We want a soft gripper for the robotics lab course: three soft fingers worked by compressed air, so students can pick up eggs, bread rolls and small fruit without crushing them. Figure on 20 a year, for us and a few partner schools. A teaching workshop will build them, with small machines and patient hands but no money for big tooling. I'd like to stay near €80 apiece in materials and bought parts, and under €800 for all the tooling together.

It has to lift 100 g, on anything from 45 to 90 mm across. Open, it should leave a circle of at least 130 mm clear between the fingertips, because students aim badly. Closing should take no more than a second and a half. It hangs pointing down from a micrometer stage whose clamp takes a 12.7 mm round post. The stage is delicate, so keep the whole thing under 250 g, post included. With the fingers open it must fit in a 210 mm circle and be no taller than 240 mm, not counting the tail of the air hose.

The air box is there already: 6 litres a minute, a regulator, a relief valve at 3 bar, and a valve that fills or vents. Its line can be led right up to the gripper and ends in a coupling for 1/4 inch (6.35 mm) hose, and there is only one line. Fruit is wet, so nothing electrical on the gripper. It lives indoors at room temperature. Students will wreck fingers, so one finger must come off and a spare go on with hand tools, without disturbing the other two.

## Design

I start with the grip. The payload weighs 0.98 N and hangs on three fingers by friction. Taking 0.5 for rubber on dry fruit or bread, each fingertip must press 0.98 / (3 × 0.5) = 0.65 N. I want twice that, 1.3 N, because the friction is a guess. The other hard demands are the 130 mm opening inside a 210 mm circle, and one air line limited to 3 bar.

**Open by shape, closed by air**

Fingers that hang straight down would need their pads 65 mm from the axis to leave 130 mm clear. With fingers 12 mm thick, the body would be over 150 mm across. That much body eats into the 250 g. I splay them instead, 36° from the axis, out of a hub about 70 mm across. They then only ever have to close, and venting lets the rubber straighten them.

The free finger is 115 mm long with five pads at 21 mm pitch. The last pads stand on a 157 mm circle, and the tips on one of 188 mm. A sixth pad would add 2 × 21 × sin 36° = 25 mm and break the 210 mm limit.

A finger bends all along, but its tip swings nearly about a point 48 mm from the hub's face, with the last pad 57 mm from that point. To touch a 45 mm object it must curl about 60°, and for 90 mm about 36°. I aim for 75°.

**Making rubber curl and not balloon**

The obvious finger is a plain air chamber in soft rubber. At 2.5 bar, with a radius of 6.5 mm and 2.1 mm of wall, the hoop stress is 0.25 × 6.5 / 2.1 = 0.8 MPa. Silicone of Shore 30 A has a modulus of about 1 MPa, so the chamber would swell by more than half and hardly bend. A bellows finger curls at low pressure, but its ribbed core is hard to draw out of a closed finger, so it is usually cast in two parts with a seam under pressure.

I choose a smooth, flat bladder under the finger's back, wound with aramid thread in both hands so that it can neither balloon nor twist. A spine of glass cloth lies on its pad side, inside the winding, and cannot stretch. Air can then only round the bladder out and lengthen the back, and the finger curls toward its pads.

The winding's girth is 41 mm, which rounds out to a radius of 6.55 mm. At 2.5 bar the thrust is 0.25 × π × 6.55² = 34 N, of which the slanted thread takes a tenth. The rest acts 5.4 mm from the spine's edges and gives 0.163 N m. I take off 0.03 N m for rounding out the rubber, which leaves 0.133 N m. The hard core at the root ends 98 mm short of the last pad, so a finger held straight presses 0.133 / 0.098 = 1.36 N. At 1.5 bar the same sum gives 0.69 N, with hardly any margin, so I work at 2.5 bar. Torque goes with the cube of the radius, so a finger three quarters the size would have less than half of it. That settles the width of 20 mm.

At the 3 bar relief the spine carries 0.3 × π × 6.55² = 40 N. Beside its key holes it has 6.5 × 0.3 mm of cloth, so the stress is 21 MPa, which is little for glass. If one hand of the winding took all the hoop load, each thread would carry 0.3 × 6.55 × 3 = 6 N, or about 7 N on the back, where the curl draws the turns apart, against a strength of 200 N.

The bladder's bore is 15.4 × 3.6 mm. Rounded out, it holds about 8 cm³. Three of them at 2.5 bar take 3 × 8 × 3.5 = 84 cm³ of free air, or 0.84 s from this pump.

**Sixty fingers a year, by hand**

An injection tool would swallow the tooling money many times over, so bladder and finger are both cast in platinum silicone that cures cold. One ground steel blade is the core of both moulds and the mandrel for winding. The bladder is moulded on it with grooves for the thread and a channel for the spine. The spine, cut by laser, is laid in and folded round the nose. The thread is wound over it and ended with four hitches. Then the finger is poured round the lot and the blade drawn out. The pads are 12 mm deep and the waists 8.5 mm, so the bending gathers at the waists.

**Keeping air out of the hub**

A hub with air passages inside would save two tees. But filament prints leak between their layers, and a drilled metal manifold costs machining. Mass speaks against metal too: the hub holds about 45 cm³, which is 120 g in aluminium and would bring the gripper to about 290 g. So the hub is a PLA print that never meets the air. It is printed top down, so that the finger sockets open upward.

Each finger is closed by a rigid plug of tough resin, printed airtight. A ridged spigot goes into the bladder, is bonded with one-part silicone as far as the hub's face, and is whipped with twine behind the first ridge. On the plug's other end is a barb for the hose. I keep epoxy away from the fingers, since it stops platinum silicone from curing. The spigot reaches 7 mm beyond the hub's face, so the finger is gripped on a hard core.

Two M2.5 screws come down a well in the hub's top into nuts held in the plug. The hose drops down the same well onto its barb. All hoses are 6.35 × 4 mm soft polyurethane, rated 5 bar. The barbs stretch the bore by 30%, so they hold without clips. Two bought tees hang on the hoses and split the one supply three ways.

**Hanging it up**

The post is 303 stainless, 12.7 mm across and 90 mm long, turned with an M6 stud. It screws into a headed brass insert melted into the hub, and its shoulder bears on the insert's head, so no plastic is squeezed by the tightening. The length gives the three branch hoses room to arc over with bends of at least 19 mm.

**Building and mending**

The insert goes in first. Each finger is finished and leak-tested aside, then slid into its socket with soapy water and drawn home by its screws. The three branch hoses follow, then the post with thread locker, then the tees, link and supply hose. To change a finger, its hose is pulled off and its two screws come out with a bent 2 mm key, since a long straight driver would meet the post.

**Check against the brief**

- Lift 100 g, 45 to 90 mm across: to be tested. I estimate 1.5 N a pad on a 60 mm object, and just twice the payload on 40 mm. Wet fruit may halve the friction and use up that margin; if it slips, the pads need a rougher face.
- Nothing crushed: not shown. I estimate 2 N a pad on 100 mm, so the regulator's setting for eggs, rolls and ripe fruit has to be found by trial.
- Curl: to be tested. I estimate 75° at 1.3 bar.
- Opening of 130 mm: met. A finger's own weight bends its tip about 5 mm inward, which leaves about 149 mm.
- Closing in 1.5 s: about 0.8 s by the air sum, to be tested. The sum leaves out the hoses: the gripper's own half metre adds about 0.15 s, and each metre of the same hose back to the valve 0.3 s, so the line's length must be settled first.
- Under 250 g: met by estimate, 115 g plus 90 g of post, 205 g in all.
- 210 mm circle and 240 mm height: met, 188 mm and about 213 mm, of which 3 mm is the fingers' droop.
- 12.7 mm clamp: met. The hoses climb beside the post, so the clamp must grip near its top and reach in from the side away from the tees.
- 3 bar relief: thread, spine and hoses bear it by the figures above. That the plug's ridges, bond and tie hold too is still to be proved, by a pressure test at 3 bar.
- Room temperature: met, as PLA softens only near 60 °C.
- One line of 6.35 mm hose, nothing electrical: met. The supply hose is about 90 mm long, so the coupling hangs close beside the gripper.
- One finger changed by hand: met in layout; the time is to be tested.
- €80 and €800: not costed, and open until parts, moulds and blade are priced. The printed hub, the shared blade, cold casting and bought tees serve it.

Some weak spots remain. Winding is slow handwork. The link hose bends to about 10 mm radius and may kink, which would starve two fingers; before release it must be lengthened and the tees moved, so that it bends no tighter than the branches. The branch hoses pass only 1 mm from the post. The finger's back swells by about 6 mm. Nothing but the object, the other fingers or the pressure stops the curl.

design.py (build123d, millimetres) builds the pieces and their assembly, and ends with product, the parts list, where each made piece names the folder of its shop programs. Its other words: bodies: what moves as one, the first standing still; joins: how the copies of a body hold; joints: a tree, each at 0 in the pose drawn; flexible: thin and springy; couples: gears, screws, belts and cables; order: each copy with the way it comes from, and how far; show: about six seconds of the product at work; stands: false if it is held, hung or bolted down; mounted: what a wall, door or bench holds; in_place: wound, tied or threaded where it sits; carries: the load of its use; yearly: how many are made in a year; spec: the ratings, loads, sizes and flows of such a product; drives: what moves each axis; tools: tool points with their payload.

FILE: design.py
"""Three-finger soft pneumatic gripper.

Each silicone finger holds a flat bladder, with a spine of glass cloth on its pad side and thread wound crosswise
over both. The thread keeps the bladder from ballooning and twisting, and the spine keeps the pad side from
stretching and swerving, so air can only round the finger out and lengthen its back: it curls toward its pads.
Vented, it springs straight again. Each bladder is tied onto a rigid plug, which two screws hold in the hub.
One hose feeds all three fingers through two tees.
"""
import math

from build123d import *


# Hub: its top is z = 0, and each lobe points along its own +x
LOBES = (-30, 90, 210)
SPLAY = 36  # of a finger's root, from the hub's axis
LOBE_WIDTH = 30
LOBE_TOP_R = 25.5
LOBE_NOSE_R = 32
LOBE_NOSE_DROP = 20
LOBE_FACE = 20  # length of the slanted face that a finger comes out of
LOBE_LAND = 4  # flat rim of the dished top
DISH = 1.5
CREASE_DROP = 29  # the underside rises to this between the lobes
HUB_EDGE_R = 1.2
BACK_INSET = 6.5  # from the lobe's nose to the finger's back
WELL_WIDTH = 19  # a well over each socket takes the hose and the heads of two screws
WELL_LENGTH = 10
WELL_CORNER_R = 2.5
WELL_FLOOR = 3.5
HOSE_WAY_D = 8.2  # through the well's floor, drawn out to the well's length
SQUEEZE = 0.05  # of a finger's root by its socket, all round; the socket so backs the seal over the plug's first ridge
PLAY = 0.3  # where a rigid piece enters a printed one
LEAD_IN = 0.5

# Headed brass heat-set insert M6
INSERT_KNURL_D = 8.7
INSERT_HOLE_D = 8
INSERT_LENGTH = 12.7  # under its head
INSERT_HEAD_D = 9.5
INSERT_HEAD = 1.3
INSERT_HOLE_DEPTH = 14

# Finger: x runs from the hub's face to the tip, the back is z = 0, and depths count toward the pads
# It is drawn straight, as cast; its own weight bends the tip 5 inward
FINGER_WIDTH = 20
PADS = 5
PITCH = 21
PAD_DEPTH = 12
WAIST_DEPTH = 8.5
PAD_FULLNESS = 0.65  # under 1, the pads are broader than the waists
FLANK = 2  # straight side below the back
BACK_EDGE_R = 0.6
SECTIONS = 12  # to a pad
TIP_CENTRE = PADS * PITCH
FINGER_LENGTH = TIP_CENTRE + FINGER_WIDTH / 2
ROOT_LENGTH = 3  # in the socket

# Bladder: in section a trapezium with round corners, flat under the finger's back and on the spine
COVER = 0.8  # of rubber over the winding
BLADDER_WIDTH = 18
BLADDER_HEIGHT = 6.2
BLADDER_WALL = 1.3  # with the grooves for the thread
CORNER_R = 2.2
NECK = 3  # of the bladder, bare behind the finger's root; the tie lies in it
COLLAR = 1  # close turns that start the winding
HITCHES = 4  # end the winding
HITCH_WIDTH = 1
SOLID_END = 4  # by which the nose is thicker than the wall
SPINE_WIDTH = 8
SPINE_RETURN = 12  # its end comes round the nose and runs back under the winding
FABRIC = 0.3
KEY_D = 1.5  # holes along the spine's middle, from the hub's face on
KEY_PITCH = 6
KEYS = 15
CORD_DEPTH = 0.3  # the thread, flattened in its groove
CORD_WIDTH = 0.6
CORD_PITCH = 3
CORD_STARTS = 3  # of each hand
CORD_TURNS = 34  # of each hand
CORD_LEAD = CORD_STARTS * CORD_PITCH
MOUTH = -ROOT_LENGTH - COLLAR - NECK
CORD_END = CORD_TURNS * CORD_PITCH - ROOT_LENGTH
NOSE = CORD_END + HITCHES * HITCH_WIDTH  # where the bladder rounds off
BORE_DEPTH = COVER + BLADDER_HEIGHT / 2

# Root plug: a head in the socket, a barbed spigot in the bladder, and a barb for the hose
SPIGOT_LENGTH = 14  # it reaches beyond the hub's face, so that a finger is gripped on a hard core
SPIGOT_GRIP = 0.1  # all round, in the bladder
SPIGOT_ROOT_R = 0.5  # where it leaves the head
RIDGE_GRIP = 0.35
RIDGE_LENGTH = 5
RIDGES = 2  # the tie lies behind the first
PLUG_CHAMFER = 0.3
TWINE = 0.6
SEAT = (-13.5, 0, -5)  # foot of the hose barb, on the head's slanted seat
INLET_LEAN = 12  # of barb, screws and well, from the hub's axis
AIR_WAY_D = 1.8
AIR_WAY_BEND_R = 2.5
SCREW_D = 2.5
SCREW_LENGTH = 8
SCREW_HEAD = (4.5, 2.5)  # across and high
SCREW_KEY = 2
SCREW_HOLE_D = 2.9
SCREW_SPACING = 12.8
SCREW_SHIFT = 2  # outward from the barb
NUT_FLATS = 5
NUT_HEIGHT = 2
NUT_DEPTH = 2  # under the seat
NUT_PLAY = 0.2

# Hose 1/4 x 5/32 inch, of soft polyurethane, which holds on its barbs without clips
HOSE_D = 6.35
HOSE_BORE = 4
HOSE_BAR = 5  # its rating
CUFF_D = 7.4  # the hose where a barb stretches it
CUFF_LENGTH = 4.5
BARB_LENGTH = 7
BARB_NECK_D = 4.4
BARB_CREST_D = 5.2
BARB_TIP_D = 3.8
BARB_CONE = 3.5
BARB_LAND = 0.3
TEE_D = 7
TEE_RIM_D = 7.6  # at each shoulder
TEE_RIM = 0.8
TEE_RUN = 6.5  # centre to shoulder
TEE_STEM = 4.5
TEE_NECK = 2.5  # left bare between shoulder and hose
TEE_BORE = 2.8

# Post: a 1/2 inch optical post, which any 12.7 mm post clamp grips
POST_D = 12.7
POST_LENGTH = 90  # its top end is in the clamp
POST_CHAMFER = 0.5
THREAD_D = 6  # M6
THREAD_PITCH = 1
THREAD_LENGTH = 12
THREAD_CHAMFER = 0.8
RELIEF_D = 4.6
RELIEF_WIDTH = 2
CENTRE_HOLE_DEPTH = 2.5  # for the lathe's tailstock
TOMMY_HOLE_D = 3.2  # takes a bar to tighten the post
TOMMY_HOLE_DROP = 10

# Motion
CURL = 75  # degrees at the tip, reached at 1.3 bar; more air presses the fingers on the object, or on each other
CURL_POLE = (48, 0, -10)  # the finger bends all along and has no hinge; its tip swings nearly about this point
CURL_SPEED = 90  # degrees a second, with a supply of 6 litres a minute
# At working pressure, with the payload hanging on them, the pads each press 1.2 N on a part 20 across, 1.5 N on 60 and 2 N on 100.
# On 40 or more the three hold twice the payload at a friction of 0.5. A tip resists 0.09 N/mm sideways; the squeeze upsets it with 0.045 on 40.
WORKING_BAR = 2.5
RELIEF_BAR = 3  # the most that the supply's relief valve lets through; the thread then carries 7 N, the spine 40 N and the two screws 20 N
ROUNDING_NM = 0.03  # what the rubber takes back as the finger rounds out
PAYLOAD_KG = 0.1

SIN, COS = math.sin(math.radians(SPLAY)), math.cos(math.radians(SPLAY))
SOCKET = Pos(LOBE_NOSE_R - BACK_INSET * COS, 0, -LOBE_NOSE_DROP - BACK_INSET * SIN) * Rot(0, 90 - SPLAY, 0)
SOCKETS = [Rot(0, 0, lobe) * SOCKET for lobe in LOBES]
HUB_HEIGHT = FINGER_WIDTH / 2 - (SOCKET * Pos(TIP_CENTRE, 0, -FLANK)).position.Z  # the tips are at z = 0
INLET = Pos(SEAT) * Rot(0, SPLAY - INLET_LEAN - 90, 0)  # z points along the hose, and x away from the hub's axis
WELL = INLET * Pos((WELL_LENGTH - HOSE_WAY_D) / 2, 0)  # drawn out to one side, since the barb comes in at a slant
SCREW_SEATS = [INLET * Pos(SCREW_SHIFT, side * SCREW_SPACING / 2) * Rot(0, 0, side * 90) for side in (1, -1)]  # x points to the flank

# Tees and hose runs, from the middle of the hub's top; a tee's run is its x and its stem is its z
# The three branches bend no tighter than three diameters, and stand 1 clear of the post; the rear one rises higher from the hub for it
FIRST_TEE = Pos(44.5, -16, 78) * Rot(0, 0, -40) * Rot(0, -10, 0) * Rot(-114, 0, 0)
SECOND_TEE = Pos(63.5, -18.5, 42) * Rot(0, 0, -28) * Rot(0, -63, 0) * Rot(-7, 0, 0)
LEFT_RUN = [(-8.5, -7.5, 2), (-8, -14.5, 19.5), (-4, -17.5, 41), (4.5, -12, 52), (11, -3.5, 60.5), (20.5, -0.5, 69.5)]
RIGHT_RUN = [(9, -7, -1), (5, -10, 6.5), (2.5, -16, 17.5), (4.5, -15.5, 35), (9, -6, 47.5), (13, -2.5, 53), (26.5, 0.5, 59.5), (39.5, -1.5, 57.5)]
REAR_RUN = [(3, 10.5, 1.5), (16, 7.5, 10.5), (27, 6.5, 11.5), (33.5, 4.5, 12.5), (42, -0.5, 13.5), (51.5, -10, 18.5)]
LINK_RUN = [(65, -31, 78.5), (72, -29.5, 69.5)]
SUPPLY_RUN = [(63.5, 0.5, 66.5), (84.5, 11.5, 53), (113.5, 30, 29.5)]


def half_round(x, depth=PAD_DEPTH, grow=0):
    """The finger's section at x, or what lies so far round it: a flat back, short flanks and half an ellipse."""
    width = FINGER_WIDTH + 2 * grow
    with BuildSketch(Plane.YZ.offset(x)) as section:
        with Locations((0, -FLANK)):
            Ellipse(width / 2, depth + grow - FLANK)
            Rectangle(width, depth, align=(Align.CENTER, Align.MIN), mode=Mode.SUBTRACT)
            Rectangle(width, FLANK + grow, align=(Align.CENTER, Align.MIN))
        fillet(section.vertices().group_by(Axis.Y)[-1], BACK_EDGE_R)
    return section.sketch


def finger_depth(x):
    """From a pad's crest at each pitch down to the waist between two."""
    return WAIST_DEPTH + (PAD_DEPTH - WAIST_DEPTH) * abs(math.cos(math.pi * x / PITCH)) ** (2 * PAD_FULLNESS)


def finger_outside():
    """Root, pads and tip as one solid."""
    stations = [k * PITCH / SECTIONS for k in range(SECTIONS + 1)]
    half_section = half_round(TIP_CENTRE).face().split(Plane.XZ)
    with BuildPart() as knuckle:
        loft([half_round(x, finger_depth(x)) for x in stations])
    with BuildPart() as outside:
        with GridLocations(PITCH, 0, PADS, 1, align=Align.MIN):
            add(knuckle.part)
        revolve(half_section, axis=Axis((TIP_CENTRE, 0, 0), (0, 0, 1)), revolution_arc=180)
        extrude(half_round(0), amount=ROOT_LENGTH, dir=(-1, 0, 0))
    return outside.part


def bladder_section(x, inset=0):
    """The bladder's outside at x, or what lies so far within it."""
    top, bottom = -COVER - CORNER_R, CORNER_R - COVER - BLADDER_HEIGHT
    back, keel = BLADDER_WIDTH / 2 - CORNER_R, SPINE_WIDTH / 2
    with BuildSketch(Plane.YZ.offset(x)) as section:
        Polygon((-keel, bottom), (keel, bottom), (back, top), (-back, top), align=None)
        offset(amount=CORNER_R - inset)
    return section.sketch


def bladder_bar(start, end, inset=0):
    with BuildPart() as bar:
        extrude(bladder_section(start, inset), amount=end - start, dir=(1, 0, 0))
    return bar.part


def bladder_body(start, nose, inset=0):
    """The same with a closed end: at nose, the section's flank turns round both corners and runs across."""
    flank = bladder_section(nose, inset).face().split(Plane.XZ.offset(-SPINE_WIDTH / 2), Keep.BOTTOM)
    corner = Axis((nose, SPINE_WIDTH / 2, 0), (0, 0, -1))
    with BuildPart() as body:
        revolve(flank, axis=corner, revolution_arc=90)
        mirror(about=Plane.XZ)
        extrude(flank.rotate(corner, 90), amount=SPINE_WIDTH, dir=(0, -1, 0))
        add(bladder_bar(start, nose, inset))
    return body.part


def mandrel(shank=0):
    """The bladder's room: the steel blade on which it is moulded, wound and cast in."""
    return bladder_body(MOUTH - shank, NOSE - SOLID_END, BLADDER_WALL)


def spine_layer(outer, inner):
    """What lies between two depths along the spine's way: up the keel, round the nose and a little way back."""
    with BuildPart() as layer:
        add(bladder_body(MOUTH, NOSE, outer))
        add(bladder_body(MOUTH, NOSE, inner), mode=Mode.SUBTRACT)
        with BuildSketch(Plane.XZ):
            Polygon((MOUTH, -PAD_DEPTH), (FINGER_LENGTH, -PAD_DEPTH), (FINGER_LENGTH, 0), (NOSE - SPINE_RETURN, 0),
                    (NOSE - SPINE_RETURN, -BORE_DEPTH), (MOUTH, -BORE_DEPTH), align=None)
        extrude(amount=SPINE_WIDTH / 2, both=True, mode=Mode.INTERSECT)
    return layer.part


def cord_pattern():
    """Where thread lies, as seen from the back and drawn through the finger: both hands of the winding, and a band at each end."""
    slant = math.degrees(math.atan2(CORD_LEAD / 2, BLADDER_WIDTH))
    with BuildPart() as pattern:
        with BuildSketch():
            for first, angle in ((CORD_LEAD / 4 - CORD_PITCH, -slant), (-CORD_LEAD / 4, slant)):
                with Locations((first - ROOT_LENGTH, 0)), GridLocations(CORD_PITCH, 0, CORD_TURNS + 2, 1, align=Align.MIN):
                    Rectangle(CORD_WIDTH, FINGER_WIDTH, rotation=angle)
            split(bisect_by=Plane.YZ.offset(NOSE), keep=Keep.BOTTOM)
            with Locations((MOUTH, 0)):
                Rectangle(NECK + COLLAR, FINGER_WIDTH, align=(Align.MIN, Align.CENTER))
            with Locations((CORD_END, 0)):
                Rectangle(NOSE - CORD_END, FINGER_WIDTH, align=(Align.MIN, Align.CENTER))
        extrude(amount=-PAD_DEPTH)
    return pattern.part


def make_winding():
    """One thread, run to and fro over bladder and spine while the mandrel turns. It follows the bladder's grooves."""
    with BuildPart() as winding:
        add(bladder_bar(MOUTH + NECK, CORD_END))
        add(bladder_bar(MOUTH, NOSE, CORD_DEPTH), mode=Mode.SUBTRACT)
        add(cord_pattern(), mode=Mode.INTERSECT)
    return winding.part


def make_hitch():
    """A clove hitch in the same thread. A row of them ends the winding, and binds the spine's fold to the nose."""
    with BuildPart() as hitch:
        add(bladder_bar(0, HITCH_WIDTH))
        add(bladder_bar(0, HITCH_WIDTH, CORD_DEPTH), mode=Mode.SUBTRACT)
    return hitch.part


def make_spine():
    """Glass cloth, wetted with the same silicone and laid in the bladder's channel. Folded round the nose and wound over, it takes the air's thrust.

    The silicone fills its row of holes, and so rivets the pads to the bladder.
    """
    with BuildPart() as spine:
        add(spine_layer(CORD_DEPTH, CORD_DEPTH + FABRIC))
        with BuildSketch(), GridLocations(KEY_PITCH, 0, KEYS, 1, align=Align.MIN):
            Circle(KEY_D / 2)
        extrude(amount=-PAD_DEPTH, mode=Mode.SUBTRACT)
    return spine.part


def make_bladder():
    """Platinum silicone, Shore 30 A, moulded closed at its nose, with a channel for the spine and grooves for the thread."""
    with BuildPart() as grooves:
        add(cord_pattern())
        add(bladder_bar(MOUTH, NOSE, CORD_DEPTH), mode=Mode.SUBTRACT)
    with BuildPart() as bladder:
        add(bladder_body(MOUTH, NOSE))
        add([mandrel(), spine_layer(-CORD_DEPTH, CORD_DEPTH + FABRIC)], mode=Mode.SUBTRACT)
        add(grooves.part, mode=Mode.SUBTRACT)
    return bladder.part


def wound_bladder():
    """Bladder, spine and winding as one solid, as the finger's mould takes them; the spine's channel is open between the turns."""
    with BuildPart() as channel:
        add(spine_layer(-CORD_DEPTH, CORD_DEPTH))
        add(cord_pattern(), mode=Mode.SUBTRACT)
    with BuildPart() as wound:
        add([bladder_bar(MOUTH, MOUTH + NECK, CORD_DEPTH), bladder_body(MOUTH + NECK, NOSE)])
        add(channel.part, mode=Mode.SUBTRACT)
    return wound.part


def make_finger():
    """The same silicone, cast round the wound bladder; it fuses with the bladder between the turns, and soaks into thread and cloth."""
    with BuildPart() as finger:
        add(finger_outside())
        add(wound_bladder(), mode=Mode.SUBTRACT)
    return finger.part


def make_tie():
    """A whipping, drawn to 2 N a turn so that it does not cut the rubber, that binds the bladder's neck, the spine's end and the winding's tail down behind the spigot's first ridge."""
    with BuildPart() as tie:
        add(bladder_bar(MOUTH, MOUTH + NECK, CORD_DEPTH - TWINE))
        add(bladder_bar(MOUTH, MOUTH + NECK, CORD_DEPTH), mode=Mode.SUBTRACT)
    return tie.part


def barb_outline():
    """Radius and height along a barb, from where its hose begins."""
    crest = BARB_LENGTH - BARB_CONE
    return [(BARB_NECK_D / 2, crest - BARB_LAND), (BARB_CREST_D / 2, crest - BARB_LAND), (BARB_CREST_D / 2, crest), (BARB_TIP_D / 2, BARB_LENGTH)]


def plug_head(grow):
    """The root's section, from the slanted seat to the hub's face."""
    with BuildPart() as head:
        extrude(half_round(0, grow=grow), amount=LOBE_FACE, dir=(-1, 0, 0))
        split(bisect_by=Plane(INLET), keep=Keep.BOTTOM)
    return head.part


def make_root_plug():
    """Tough resin. Its spigot is pushed into the cured finger, where the ridges bite against the winding. Only the length inside the socket is primed and bonded, with one-part silicone."""
    spigot_end = MOUTH + SPIGOT_LENGTH
    core, ridge = BLADDER_WALL - SPIGOT_GRIP, BLADDER_WALL - RIDGE_GRIP
    with BuildPart() as plug:
        add(plug_head(-SQUEEZE - PLAY))
        split(bisect_by=Plane.YZ.offset(MOUTH), keep=Keep.BOTTOM)
        chamfer(plug.faces().sort_by(Axis(INLET))[-1].edges(), PLUG_CHAMFER)
        add(bladder_bar(MOUTH, spigot_end - RIDGES * RIDGE_LENGTH, core))
        shoulder = plug.faces().filter_by(Plane.YZ).sort_by(Axis.X)[0]
        fillet(shoulder.inner_wires()[0].edges(), SPIGOT_ROOT_R)
        for k in range(RIDGES):
            front = spigot_end - k * RIDGE_LENGTH
            back = front - RIDGE_LENGTH
            loft([bladder_section(back, ridge), bladder_section(back + LEAD_IN, ridge), bladder_section(front, core + (k == 0) * PLUG_CHAMFER)], ruled=True)
        with BuildSketch(Plane(INLET * Rot(90, 0, 0))):
            Polygon((0, 0), (BARB_NECK_D / 2 + PLUG_CHAMFER, 0), (BARB_NECK_D / 2, PLUG_CHAMFER), *barb_outline(), (0, BARB_LENGTH), align=None)
        revolve(axis=Axis(INLET))
        with BuildLine() as air_way:
            FilletPolyline(Plane(INLET).offset(BARB_LENGTH).origin, SEAT, (MOUTH - 1, 0, -BORE_DEPTH), (spigot_end, 0, -BORE_DEPTH), radius=AIR_WAY_BEND_R)
        with BuildSketch(Plane(INLET).offset(BARB_LENGTH)):
            Circle(AIR_WAY_D / 2)
        sweep(path=air_way.wire(), mode=Mode.SUBTRACT)
        with Locations(*SCREW_SEATS):
            Hole(SCREW_HOLE_D / 2, SCREW_LENGTH - WELL_FLOOR + LEAD_IN)
        with BuildSketch(*[Plane(seat).offset(-NUT_DEPTH) for seat in SCREW_SEATS]):
            RegularPolygon((NUT_FLATS + NUT_PLAY) / 2, 6, major_radius=False)
            Rectangle(NUT_FLATS, NUT_FLATS + NUT_PLAY, align=(Align.MIN, Align.CENTER))
        extrude(amount=-NUT_HEIGHT - NUT_PLAY, mode=Mode.SUBTRACT)
    return plug.part


def make_screw():
    """Nipped to 0.06 N m; it draws the root plug onto its seat."""
    across, high = SCREW_HEAD
    with BuildPart() as screw:
        Cylinder(across / 2, high, align=(Align.CENTER, Align.CENTER, Align.MIN))
        Cylinder(SCREW_D / 2, SCREW_LENGTH, align=(Align.CENTER, Align.CENTER, Align.MAX))
        chamfer(screw.edges().group_by(Axis.Z)[0] + screw.edges().group_by(Axis.Z)[-1], SCREW_D / 10)
        with BuildSketch(Plane.XY.offset(high)):
            RegularPolygon(SCREW_KEY / 2, 6, major_radius=False)
        extrude(amount=-high * 0.55, mode=Mode.SUBTRACT)
    return screw.part


def make_nut():
    """Slid into its slot in the root plug; the socket's wall then shuts it in."""
    with BuildPart() as nut:
        with BuildSketch():
            RegularPolygon(NUT_FLATS / 2, 6, major_radius=False)
            Circle(SCREW_D / 2, mode=Mode.SUBTRACT)
        extrude(amount=NUT_HEIGHT)
    return nut.part


def make_hub():
    """Three lobes, each with a plain socket for a finger and a well above it. The insert has 3 or more of wall all round."""
    crease_r = LOBE_WIDTH / 2 * math.tan(math.radians(30))
    heel = (LOBE_NOSE_R - LOBE_FACE * COS, -LOBE_NOSE_DROP - LOBE_FACE * SIN)
    with BuildPart() as socket:
        add(plug_head(-SQUEEZE))
        loft([half_round(0, grow=PLAY), half_round(-2 * LEAD_IN, grow=-SQUEEZE)], ruled=True)
        with BuildSketch(Plane(WELL)):
            SlotOverall(WELL_LENGTH, HOSE_WAY_D)
        extrude(amount=WELL_FLOOR)
        with Locations(*SCREW_SEATS):
            Cylinder(SCREW_HOLE_D / 2, WELL_FLOOR, align=(Align.CENTER, Align.CENTER, Align.MIN))
        with BuildSketch(Plane(WELL).offset(WELL_FLOOR)):
            RectangleRounded(WELL_LENGTH, WELL_WIDTH, WELL_CORNER_R)
        extrude(amount=LOBE_NOSE_DROP)
    with BuildPart() as hub:
        for lobe in LOBES:
            with BuildSketch(Plane.XZ.rotated((0, 0, lobe))):
                Polygon((0, -CREASE_DROP), (crease_r, -CREASE_DROP), heel, (LOBE_NOSE_R, -LOBE_NOSE_DROP), (LOBE_TOP_R, 0),
                        (LOBE_TOP_R - LOBE_LAND, 0), (crease_r, -DISH), (0, -DISH), align=None)
            extrude(amount=LOBE_WIDTH / 2, both=True)
        noses = [edge for edge in hub.edges() if edge.center().Z < -DISH and math.hypot(edge.center().X, edge.center().Y) > LOBE_WIDTH * 0.8]
        fillet(noses, HUB_EDGE_R)
        with BuildSketch(Plane.XZ), Locations((0, -DISH)):
            Polygon((0, 0), (0, -INSERT_HOLE_DEPTH - INSERT_HOLE_D / 2), (INSERT_HOLE_D / 2, -INSERT_HOLE_DEPTH), (INSERT_HOLE_D / 2, -LEAD_IN),
                    (INSERT_HOLE_D / 2 + LEAD_IN / 2, 0), align=None)
        revolve(axis=Axis.Z, mode=Mode.SUBTRACT)
        with Locations(*SOCKETS):
            add(socket.part, mode=Mode.SUBTRACT)
    return hub.part


def make_insert():
    """Pressed in hot, down to its head at z = 0. The knurl melts 0.35 into the hole's wall; only the core is drawn"""
    with BuildPart() as insert:
        Cylinder(INSERT_HEAD_D / 2, INSERT_HEAD, align=(Align.CENTER, Align.CENTER, Align.MIN))
        Cylinder(INSERT_HOLE_D / 2, INSERT_LENGTH, align=(Align.CENTER, Align.CENTER, Align.MAX))
        Hole(THREAD_D / 2)
    return insert.part


def make_post():
    """Set with medium thread locker and tightened to 1.5 N m. Its shoulder, z = 0, bears on the insert's head alone, so no plastic is under preload."""
    with BuildPart() as post:
        Cylinder(POST_D / 2, POST_LENGTH, align=(Align.CENTER, Align.CENTER, Align.MIN))
        chamfer(post.edges().filter_by(GeomType.CIRCLE), POST_CHAMFER)
        Cylinder(RELIEF_D / 2, RELIEF_WIDTH, align=(Align.CENTER, Align.CENTER, Align.MAX))
        with Locations((0, 0, -RELIEF_WIDTH)):
            Cylinder(THREAD_D / 2, THREAD_LENGTH - RELIEF_WIDTH, align=(Align.CENTER, Align.CENTER, Align.MAX))
        chamfer(post.edges().group_by(Axis.Z)[0], THREAD_CHAMFER)
        with Locations((0, 0, POST_LENGTH)):
            Cone(0, CENTRE_HOLE_DEPTH * math.tan(math.radians(30)), CENTRE_HOLE_DEPTH, align=(Align.CENTER, Align.CENTER, Align.MAX), mode=Mode.SUBTRACT)
        with Locations(Plane.YZ), Locations((0, POST_LENGTH - TOMMY_HOLE_DROP)):
            Hole(TOMMY_HOLE_D / 2)
    return post.part


# Where a hose begins on each leg of a tee; z points along the hose
TEE_LEFT = Rot(0, -90, 0) * Pos(0, 0, TEE_RUN + TEE_NECK)
TEE_RIGHT = Rot(0, 90, 0) * Pos(0, 0, TEE_RUN + TEE_NECK)
TEE_BRANCH = Pos(0, 0, TEE_STEM + TEE_NECK)


def make_tee():
    legs = [(TEE_LEFT, TEE_RUN), (TEE_RIGHT, TEE_RUN), (TEE_BRANCH, TEE_STEM)]
    with BuildPart() as tee:
        for leg, shoulder in legs:
            centre = -shoulder - TEE_NECK
            with BuildSketch(Plane(leg * Rot(90, 0, 0))):
                Polygon((0, centre), (TEE_D / 2, centre), (TEE_D / 2, -TEE_NECK - TEE_RIM), (TEE_RIM_D / 2, -TEE_NECK - TEE_RIM), (TEE_RIM_D / 2, -TEE_NECK),
                        (BARB_NECK_D / 2, -TEE_NECK), *barb_outline(), (0, BARB_LENGTH), align=None)
            revolve(axis=Axis(leg))
        for leg, shoulder in legs:
            with Locations(leg * Pos(0, 0, BARB_LENGTH)):
                Cylinder(TEE_BORE / 2, shoulder + TEE_NECK + BARB_LENGTH, align=(Align.CENTER, Align.CENTER, Align.MAX), mode=Mode.SUBTRACT)
    return tee.part


def hose_path(first, run, last=None):
    """The hose's middle line from the tip of one barb to the tip of the other, or to a free end."""
    start = Plane(first).offset(BARB_LENGTH)
    with BuildLine() as path:
        if last:
            end = Plane(last).offset(BARB_LENGTH)
            Spline(start.origin, *run, end.origin, tangents=(start.z_dir, -end.z_dir), tangent_scalars=(1, 1))
        else:
            Spline(start.origin, *run, tangents=(start.z_dir, (Vector(run[-1]) - Vector(run[-2])).normalized()), tangent_scalars=(1, 1))
    return path.line.edge()


def make_hose(first, run, last=None):
    """The barbs stretch its bore by 30% and swell its ends; the bore is drawn unstretched"""
    with BuildPart() as hose:
        with BuildSketch(Plane(first).offset(BARB_LENGTH)):
            Circle(HOSE_D / 2)
            Circle(HOSE_BORE / 2, mode=Mode.SUBTRACT)
        sweep(path=hose_path(first, run, last))
        for end in filter(None, (first, last)):
            with BuildSketch(Plane(end * Rot(90, 0, 0))):
                Polygon((HOSE_BORE / 2, 0), (CUFF_D / 2, 0), (CUFF_D / 2, CUFF_LENGTH), (HOSE_D / 2, BARB_LENGTH), (HOSE_BORE / 2, BARB_LENGTH), align=None)
            revolve(axis=Axis(end))
    return hose.part


HOSES = {
    "Left hose": (SOCKETS[2] * INLET, LEFT_RUN, FIRST_TEE * TEE_LEFT),
    "Right hose": (SOCKETS[0] * INLET, RIGHT_RUN, SECOND_TEE * TEE_BRANCH),
    "Rear hose": (SOCKETS[1] * INLET, REAR_RUN, SECOND_TEE * TEE_LEFT),
    "Link hose": (FIRST_TEE * TEE_RIGHT, LINK_RUN, SECOND_TEE * TEE_RIGHT),
    "Supply hose": (FIRST_TEE * TEE_BRANCH, SUPPLY_RUN),
}
HUB = Pos(0, 0, HUB_HEIGHT)
FINGERS = [HUB * socket for socket in SOCKETS]

if __name__ == "__main__":
    finger, winding, spine, bladder = make_finger(), make_winding(), make_spine(), make_bladder()
    hitch, root_plug, tie, screw, nut, tee = make_hitch(), make_root_plug(), make_tie(), make_screw(), make_nut(), make_tee()
    assembly = Compound(children=[
        HUB * make_hub(),  # Hub-1
        HUB * Pos(0, 0, -DISH) * make_insert(),  # Insert-1
        HUB * Pos(0, 0, INSERT_HEAD - DISH) * make_post(),  # Post-1
        *[place * finger for place in FINGERS],  # Finger
        *[place * winding for place in FINGERS],  # Winding
        *[place * Pos(CORD_END + k * HITCH_WIDTH, 0) * hitch for place in FINGERS for k in range(HITCHES)],  # Hitch
        *[place * spine for place in FINGERS],  # Spine
        *[place * bladder for place in FINGERS],  # Bladder
        *[place * root_plug for place in FINGERS],  # Root plug
        *[place * tie for place in FINGERS],  # Tie
        *[place * seat * Pos(0, 0, WELL_FLOOR) * screw for place in FINGERS for seat in SCREW_SEATS],  # Screw
        *[place * seat * Pos(0, 0, -NUT_DEPTH - NUT_HEIGHT) * nut for place in FINGERS for seat in SCREW_SEATS],  # Nut
        *[HUB * place * tee for place in (FIRST_TEE, SECOND_TEE)],  # Tee
        HUB * make_hose(*HOSES["Left hose"]),  # Left hose-1
        HUB * make_hose(*HOSES["Right hose"]),  # Right hose-1
        HUB * make_hose(*HOSES["Rear hose"]),  # Rear hose-1
        HUB * make_hose(*HOSES["Link hose"]),  # Link hose-1
        HUB * make_hose(*HOSES["Supply hose"]),  # Supply hose-1
    ])


def point(place, *at):
    return list((place * Pos(*at)).position)


def way(place, *direction):
    return list((place * Pos(*direction)).position - place.position)


def bought_hose(route):
    length = hose_path(*route).length + (len(route) - 1) * BARB_LENGTH
    return {"bought": f"polyurethane air hose {HOSE_D} x {HOSE_BORE}, Shore 85 A, {HOSE_BAR} bar, {length:.0f} long", "material": "TPU", "finish": "black rubber", "tube": HOSE_D}


def curl(name, flexes, place):
    return {"name": name, "type": "hinge", "on": "hub", "moves": name, "at": point(place, *CURL_POLE), "axis": way(place, 0, 1, 0), "range": [0, CURL], "flexes": flexes}


def hitch_of(layer, n):
    """The hitch at the far end of that layer of finger n."""
    return f"Hitch-{HITCHES * (n - 1) + list(LAYERS).index(layer) + 1}"


def finger_steps(n, place):
    """A finger is built and leak-tested aside, slid into its socket with a drop of soapy water, and screwed fast from above. To change it, its hose is pulled off and the two screws come out."""
    to_root, to_tip, up = way(place, -1, 0, 0), way(place, 1, 0, 0), way(place * INLET, 0, 0, 1)
    return [
        {"group": f"finger {n}", "steps": [
            {"put": [f"Bladder-{n}"]},
            {"put": [f"Spine-{n}"], "in_place": "wound"},
            {"put": [f"Winding-{n}"], "in_place": "wound"},
            *[{"put": [hitch_of(layer, n)], "in_place": "tied"} for layer in LAYERS],
            {"put": [f"Finger-{n}"], "in_place": "poured"},
            {"put": [f"Root plug-{n}"], "from": to_root, "travel": 20},
            {"put": [f"Tie-{n}"], "in_place": "tied"},
            *[{"put": [f"Nut-{k}"], "from": way(place * seat, 1, 0, 0), "travel": 8} for k, seat in enumerate(SCREW_SEATS, 2 * n - 1)]]},
        {"put": [f"@finger {n}"], "from": to_tip, "travel": 30},
        {"put": [f"Screw-{2 * n - 1}", f"Screw-{2 * n}"], "from": up, "travel": 25},
    ]


def all_fingers(angle, seconds):
    return {"move": {f"finger {n}": angle for n, _ in NUMBERED}, "seconds": seconds}


NUMBERED = list(enumerate(FINGERS, 1))
LAYERS = {"Winding": "tie", "Bladder": "tie", "Finger": "overmould", "Spine": "tie"}  # each with its join to the hitches
SUPPLY_MOUTH = hose_path(*HOSES["Supply hose"]) @ 0.97
GIRTH = bladder_section(0, CORD_DEPTH / 2).wire().length
HOOP_R = GIRTH / math.tau  # once the air has rounded it out
CORD_METRES = (2 * CORD_TURNS + COLLAR / CORD_WIDTH) * GIRTH / 1000


def torque(bar):
    """N m of a finger held straight: the air's thrust on the winding's circle, less what the slanted thread takes, about the spine's edges."""
    thrust = bar * 0.1 * math.pi * HOOP_R**2 * (1 - 2 * (CORD_LEAD / GIRTH) ** 2)
    return round(thrust * HOOP_R * math.cos(SPINE_WIDTH / 2 / HOOP_R) / 1000 - ROUNDING_NM, 3)


# Supply: air from a pump, regulator, relief valve and three-way valve that stand apart and are left out. It runs
# through the supply hose to Tee-1, from there through the left hose to finger 3 and the link hose to Tee-2, and
# from there through the right and rear hoses to fingers 1 and 2; it is vented the same way. The gripper has no electric part.
product = {
    "name": "Three-finger soft pneumatic gripper",
    "yearly": 20,
    "pieces": {
        "Hub": {"folder": "hub", "material": "PLA", "finish": "#efece4 plastic"},
        "Post": {"folder": "post", "material": "stainless steel 303", "finish": "stainless steel",
                 "threads": [{"male": True, "d": THREAD_D, "pitch": THREAD_PITCH, "from": [0, 0, -RELIEF_WIDTH], "to": [0, 0, -THREAD_LENGTH]}]},
        "Finger": {"folder": "finger", "material": "silicone", "finish": "#f1e9d2 plastic", "flexible": True},
        "Bladder": {"folder": "bladder", "material": "silicone", "finish": "#f1e9d2 plastic"},
        "Spine": {"folder": "spine", "material": "fabric", "finish": "#f1e9d2 fabric"},
        "Root plug": {"folder": "root_plug", "material": "resin", "finish": "white plastic"},
        "Winding": {"bought": f"aramid thread 0.4, 200 N, {CORD_METRES:.1f} m", "material": "fabric", "finish": "#f1e9d2 fabric"},
        "Hitch": {"bought": "aramid thread 0.4, 200 N", "material": "fabric", "finish": "#f1e9d2 fabric"},
        "Tie": {"bought": f"polyester whipping twine {TWINE}", "material": "fabric", "finish": "white fabric"},
        "Screw": {"bought": f"ISO4762 M{SCREW_D}x{SCREW_LENGTH}"},
        "Nut": {"bought": f"ISO4032 M{SCREW_D}"},
        "Insert": {"bought": f"headed heat-set insert M{THREAD_D} x {INSERT_LENGTH}, knurl {INSERT_KNURL_D}, for a hole of {INSERT_HOLE_D}", "material": "brass", "finish": "brass",
                   "threads": [{"male": False, "d": THREAD_D, "pitch": THREAD_PITCH, "from": [0, 0, INSERT_HEAD], "to": [0, 0, -INSERT_LENGTH]}]},
        "Tee": {"bought": f"barbed tee for {HOSE_BORE} mm hose, nylon", "material": "PA6", "finish": "black plastic", "grams": 0.9},
        **{name: bought_hose(route) for name, route in HOSES.items()},
    },
    "bodies": {
        "hub": ["Hub-1"],
        **{f"{layer.lower()} {n}": [f"{layer}-{n}", hitch_of(layer, n)] for layer in LAYERS for n, _ in NUMBERED},
    },
    "joins": [
        ["Insert-1", "Hub-1", "press"],  # pressed in hot, so that the hub melts into its knurl
        ["Post-1", "Insert-1", "glue"],  # thread locker
        *[join for n, _ in NUMBERED for join in (
            [f"Root plug-{n}", f"Bladder-{n}", "press"],  # and bonded
            [f"Tie-{n}", f"Spine-{n}", "tie"],
            [f"Tie-{n}", f"Winding-{n}", "tie"],
            [f"Finger-{n}", "Hub-1", "press"])],
        *[[hitch_of(layer, n), f"{layer}-{n}", how] for layer, how in LAYERS.items() for n, _ in NUMBERED],
        ["Right hose-1", "Root plug-1", "press"], ["Right hose-1", "Tee-2", "press"],
        ["Rear hose-1", "Root plug-2", "press"], ["Rear hose-1", "Tee-2", "press"],
        ["Left hose-1", "Root plug-3", "press"], ["Left hose-1", "Tee-1", "press"],
        ["Link hose-1", "Tee-1", "press"], ["Link hose-1", "Tee-2", "press"],
        ["Supply hose-1", "Tee-1", "press"],
    ],
    # One axis to a finger, its curl. Winding, spine and bladder have no joint or gearing of their own, and only bend along with it
    # Under pressure the back also swells by 6, which the joints leave out
    "joints": [curl(f"{layer.lower()} {n}", f"{layer}-{n}", place) for layer in LAYERS for n, place in NUMBERED],
    "couples": [{"follows": f"{layer.lower()} {n}", "drive": f"finger {n}", "ratio": 1, "between": [f"{layer}-{n}", f"Finger-{n}"]}
                for layer in LAYERS if layer != "Finger" for n, _ in NUMBERED],
    "drives": [{"joint": f"finger {n}", "by": [f"Root plug-{n}", f"Finger-{n}"], "rated": torque(WORKING_BAR), "peak": torque(RELIEF_BAR),
                "speed": CURL_SPEED} for n, _ in NUMBERED],
    # The three fingers share the payload; it is taken at their last pads
    "tools": [{"on": f"Finger-{n}", "at": point(place, TIP_CENTRE, 0, -PAD_DEPTH), "payload_kg": PAYLOAD_KG / len(FINGERS)} for n, place in NUMBERED],
    "order": [
        {"put": ["Hub-1"]},
        {"put": ["Insert-1"], "from": [0, 0, 1], "travel": 20},
        *[step for n, place in NUMBERED for step in finger_steps(n, place)],
        {"put": ["Left hose-1", "Right hose-1", "Rear hose-1"], "in_place": "threaded"},  # each straight down its well, onto the barb
        {"put": ["Post-1"], "from": [0, 0, 1], "travel": 80},
        {"put": ["Tee-1"], "from": way(FIRST_TEE, 1, 0, 0), "travel": 15},
        {"put": ["Tee-2"], "from": way(SECOND_TEE, 1, 0, 0), "travel": 15},
        {"put": ["Link hose-1"], "in_place": "threaded"},
        {"put": ["Supply hose-1"], "from": way(FIRST_TEE, 0, 0, 1), "travel": 15},
    ],
    "show": [all_fingers(45, 1), all_fingers(0, 1), all_fingers(CURL, 1.7), all_fingers(CURL, 0.8), all_fingers(0, 1.5)],
    "carries": [{"on": ["Hub-1"], "newtons": round(PAYLOAD_KG * 9.81, 1)}],  # the payload, which reaches the hub through the fingers
    "stands": False,
    "mounted": ["Post-1"],
    "spec": {
        "grams": 205,  # an estimate: 115 for the gripper and its hoses, 90 for the post
        "loads": [{"in": f"Bladder-{n}", "bar": RELIEF_BAR} for n, _ in NUMBERED],
        "flows": [{"of": "air", "bar": WORKING_BAR, "in": point(HUB, *SUPPLY_MOUTH), "out": point(place, TIP_CENTRE - PITCH / 2, 0, -BORE_DEPTH), "bore": 1.2} for _, place in NUMBERED],
    },
}
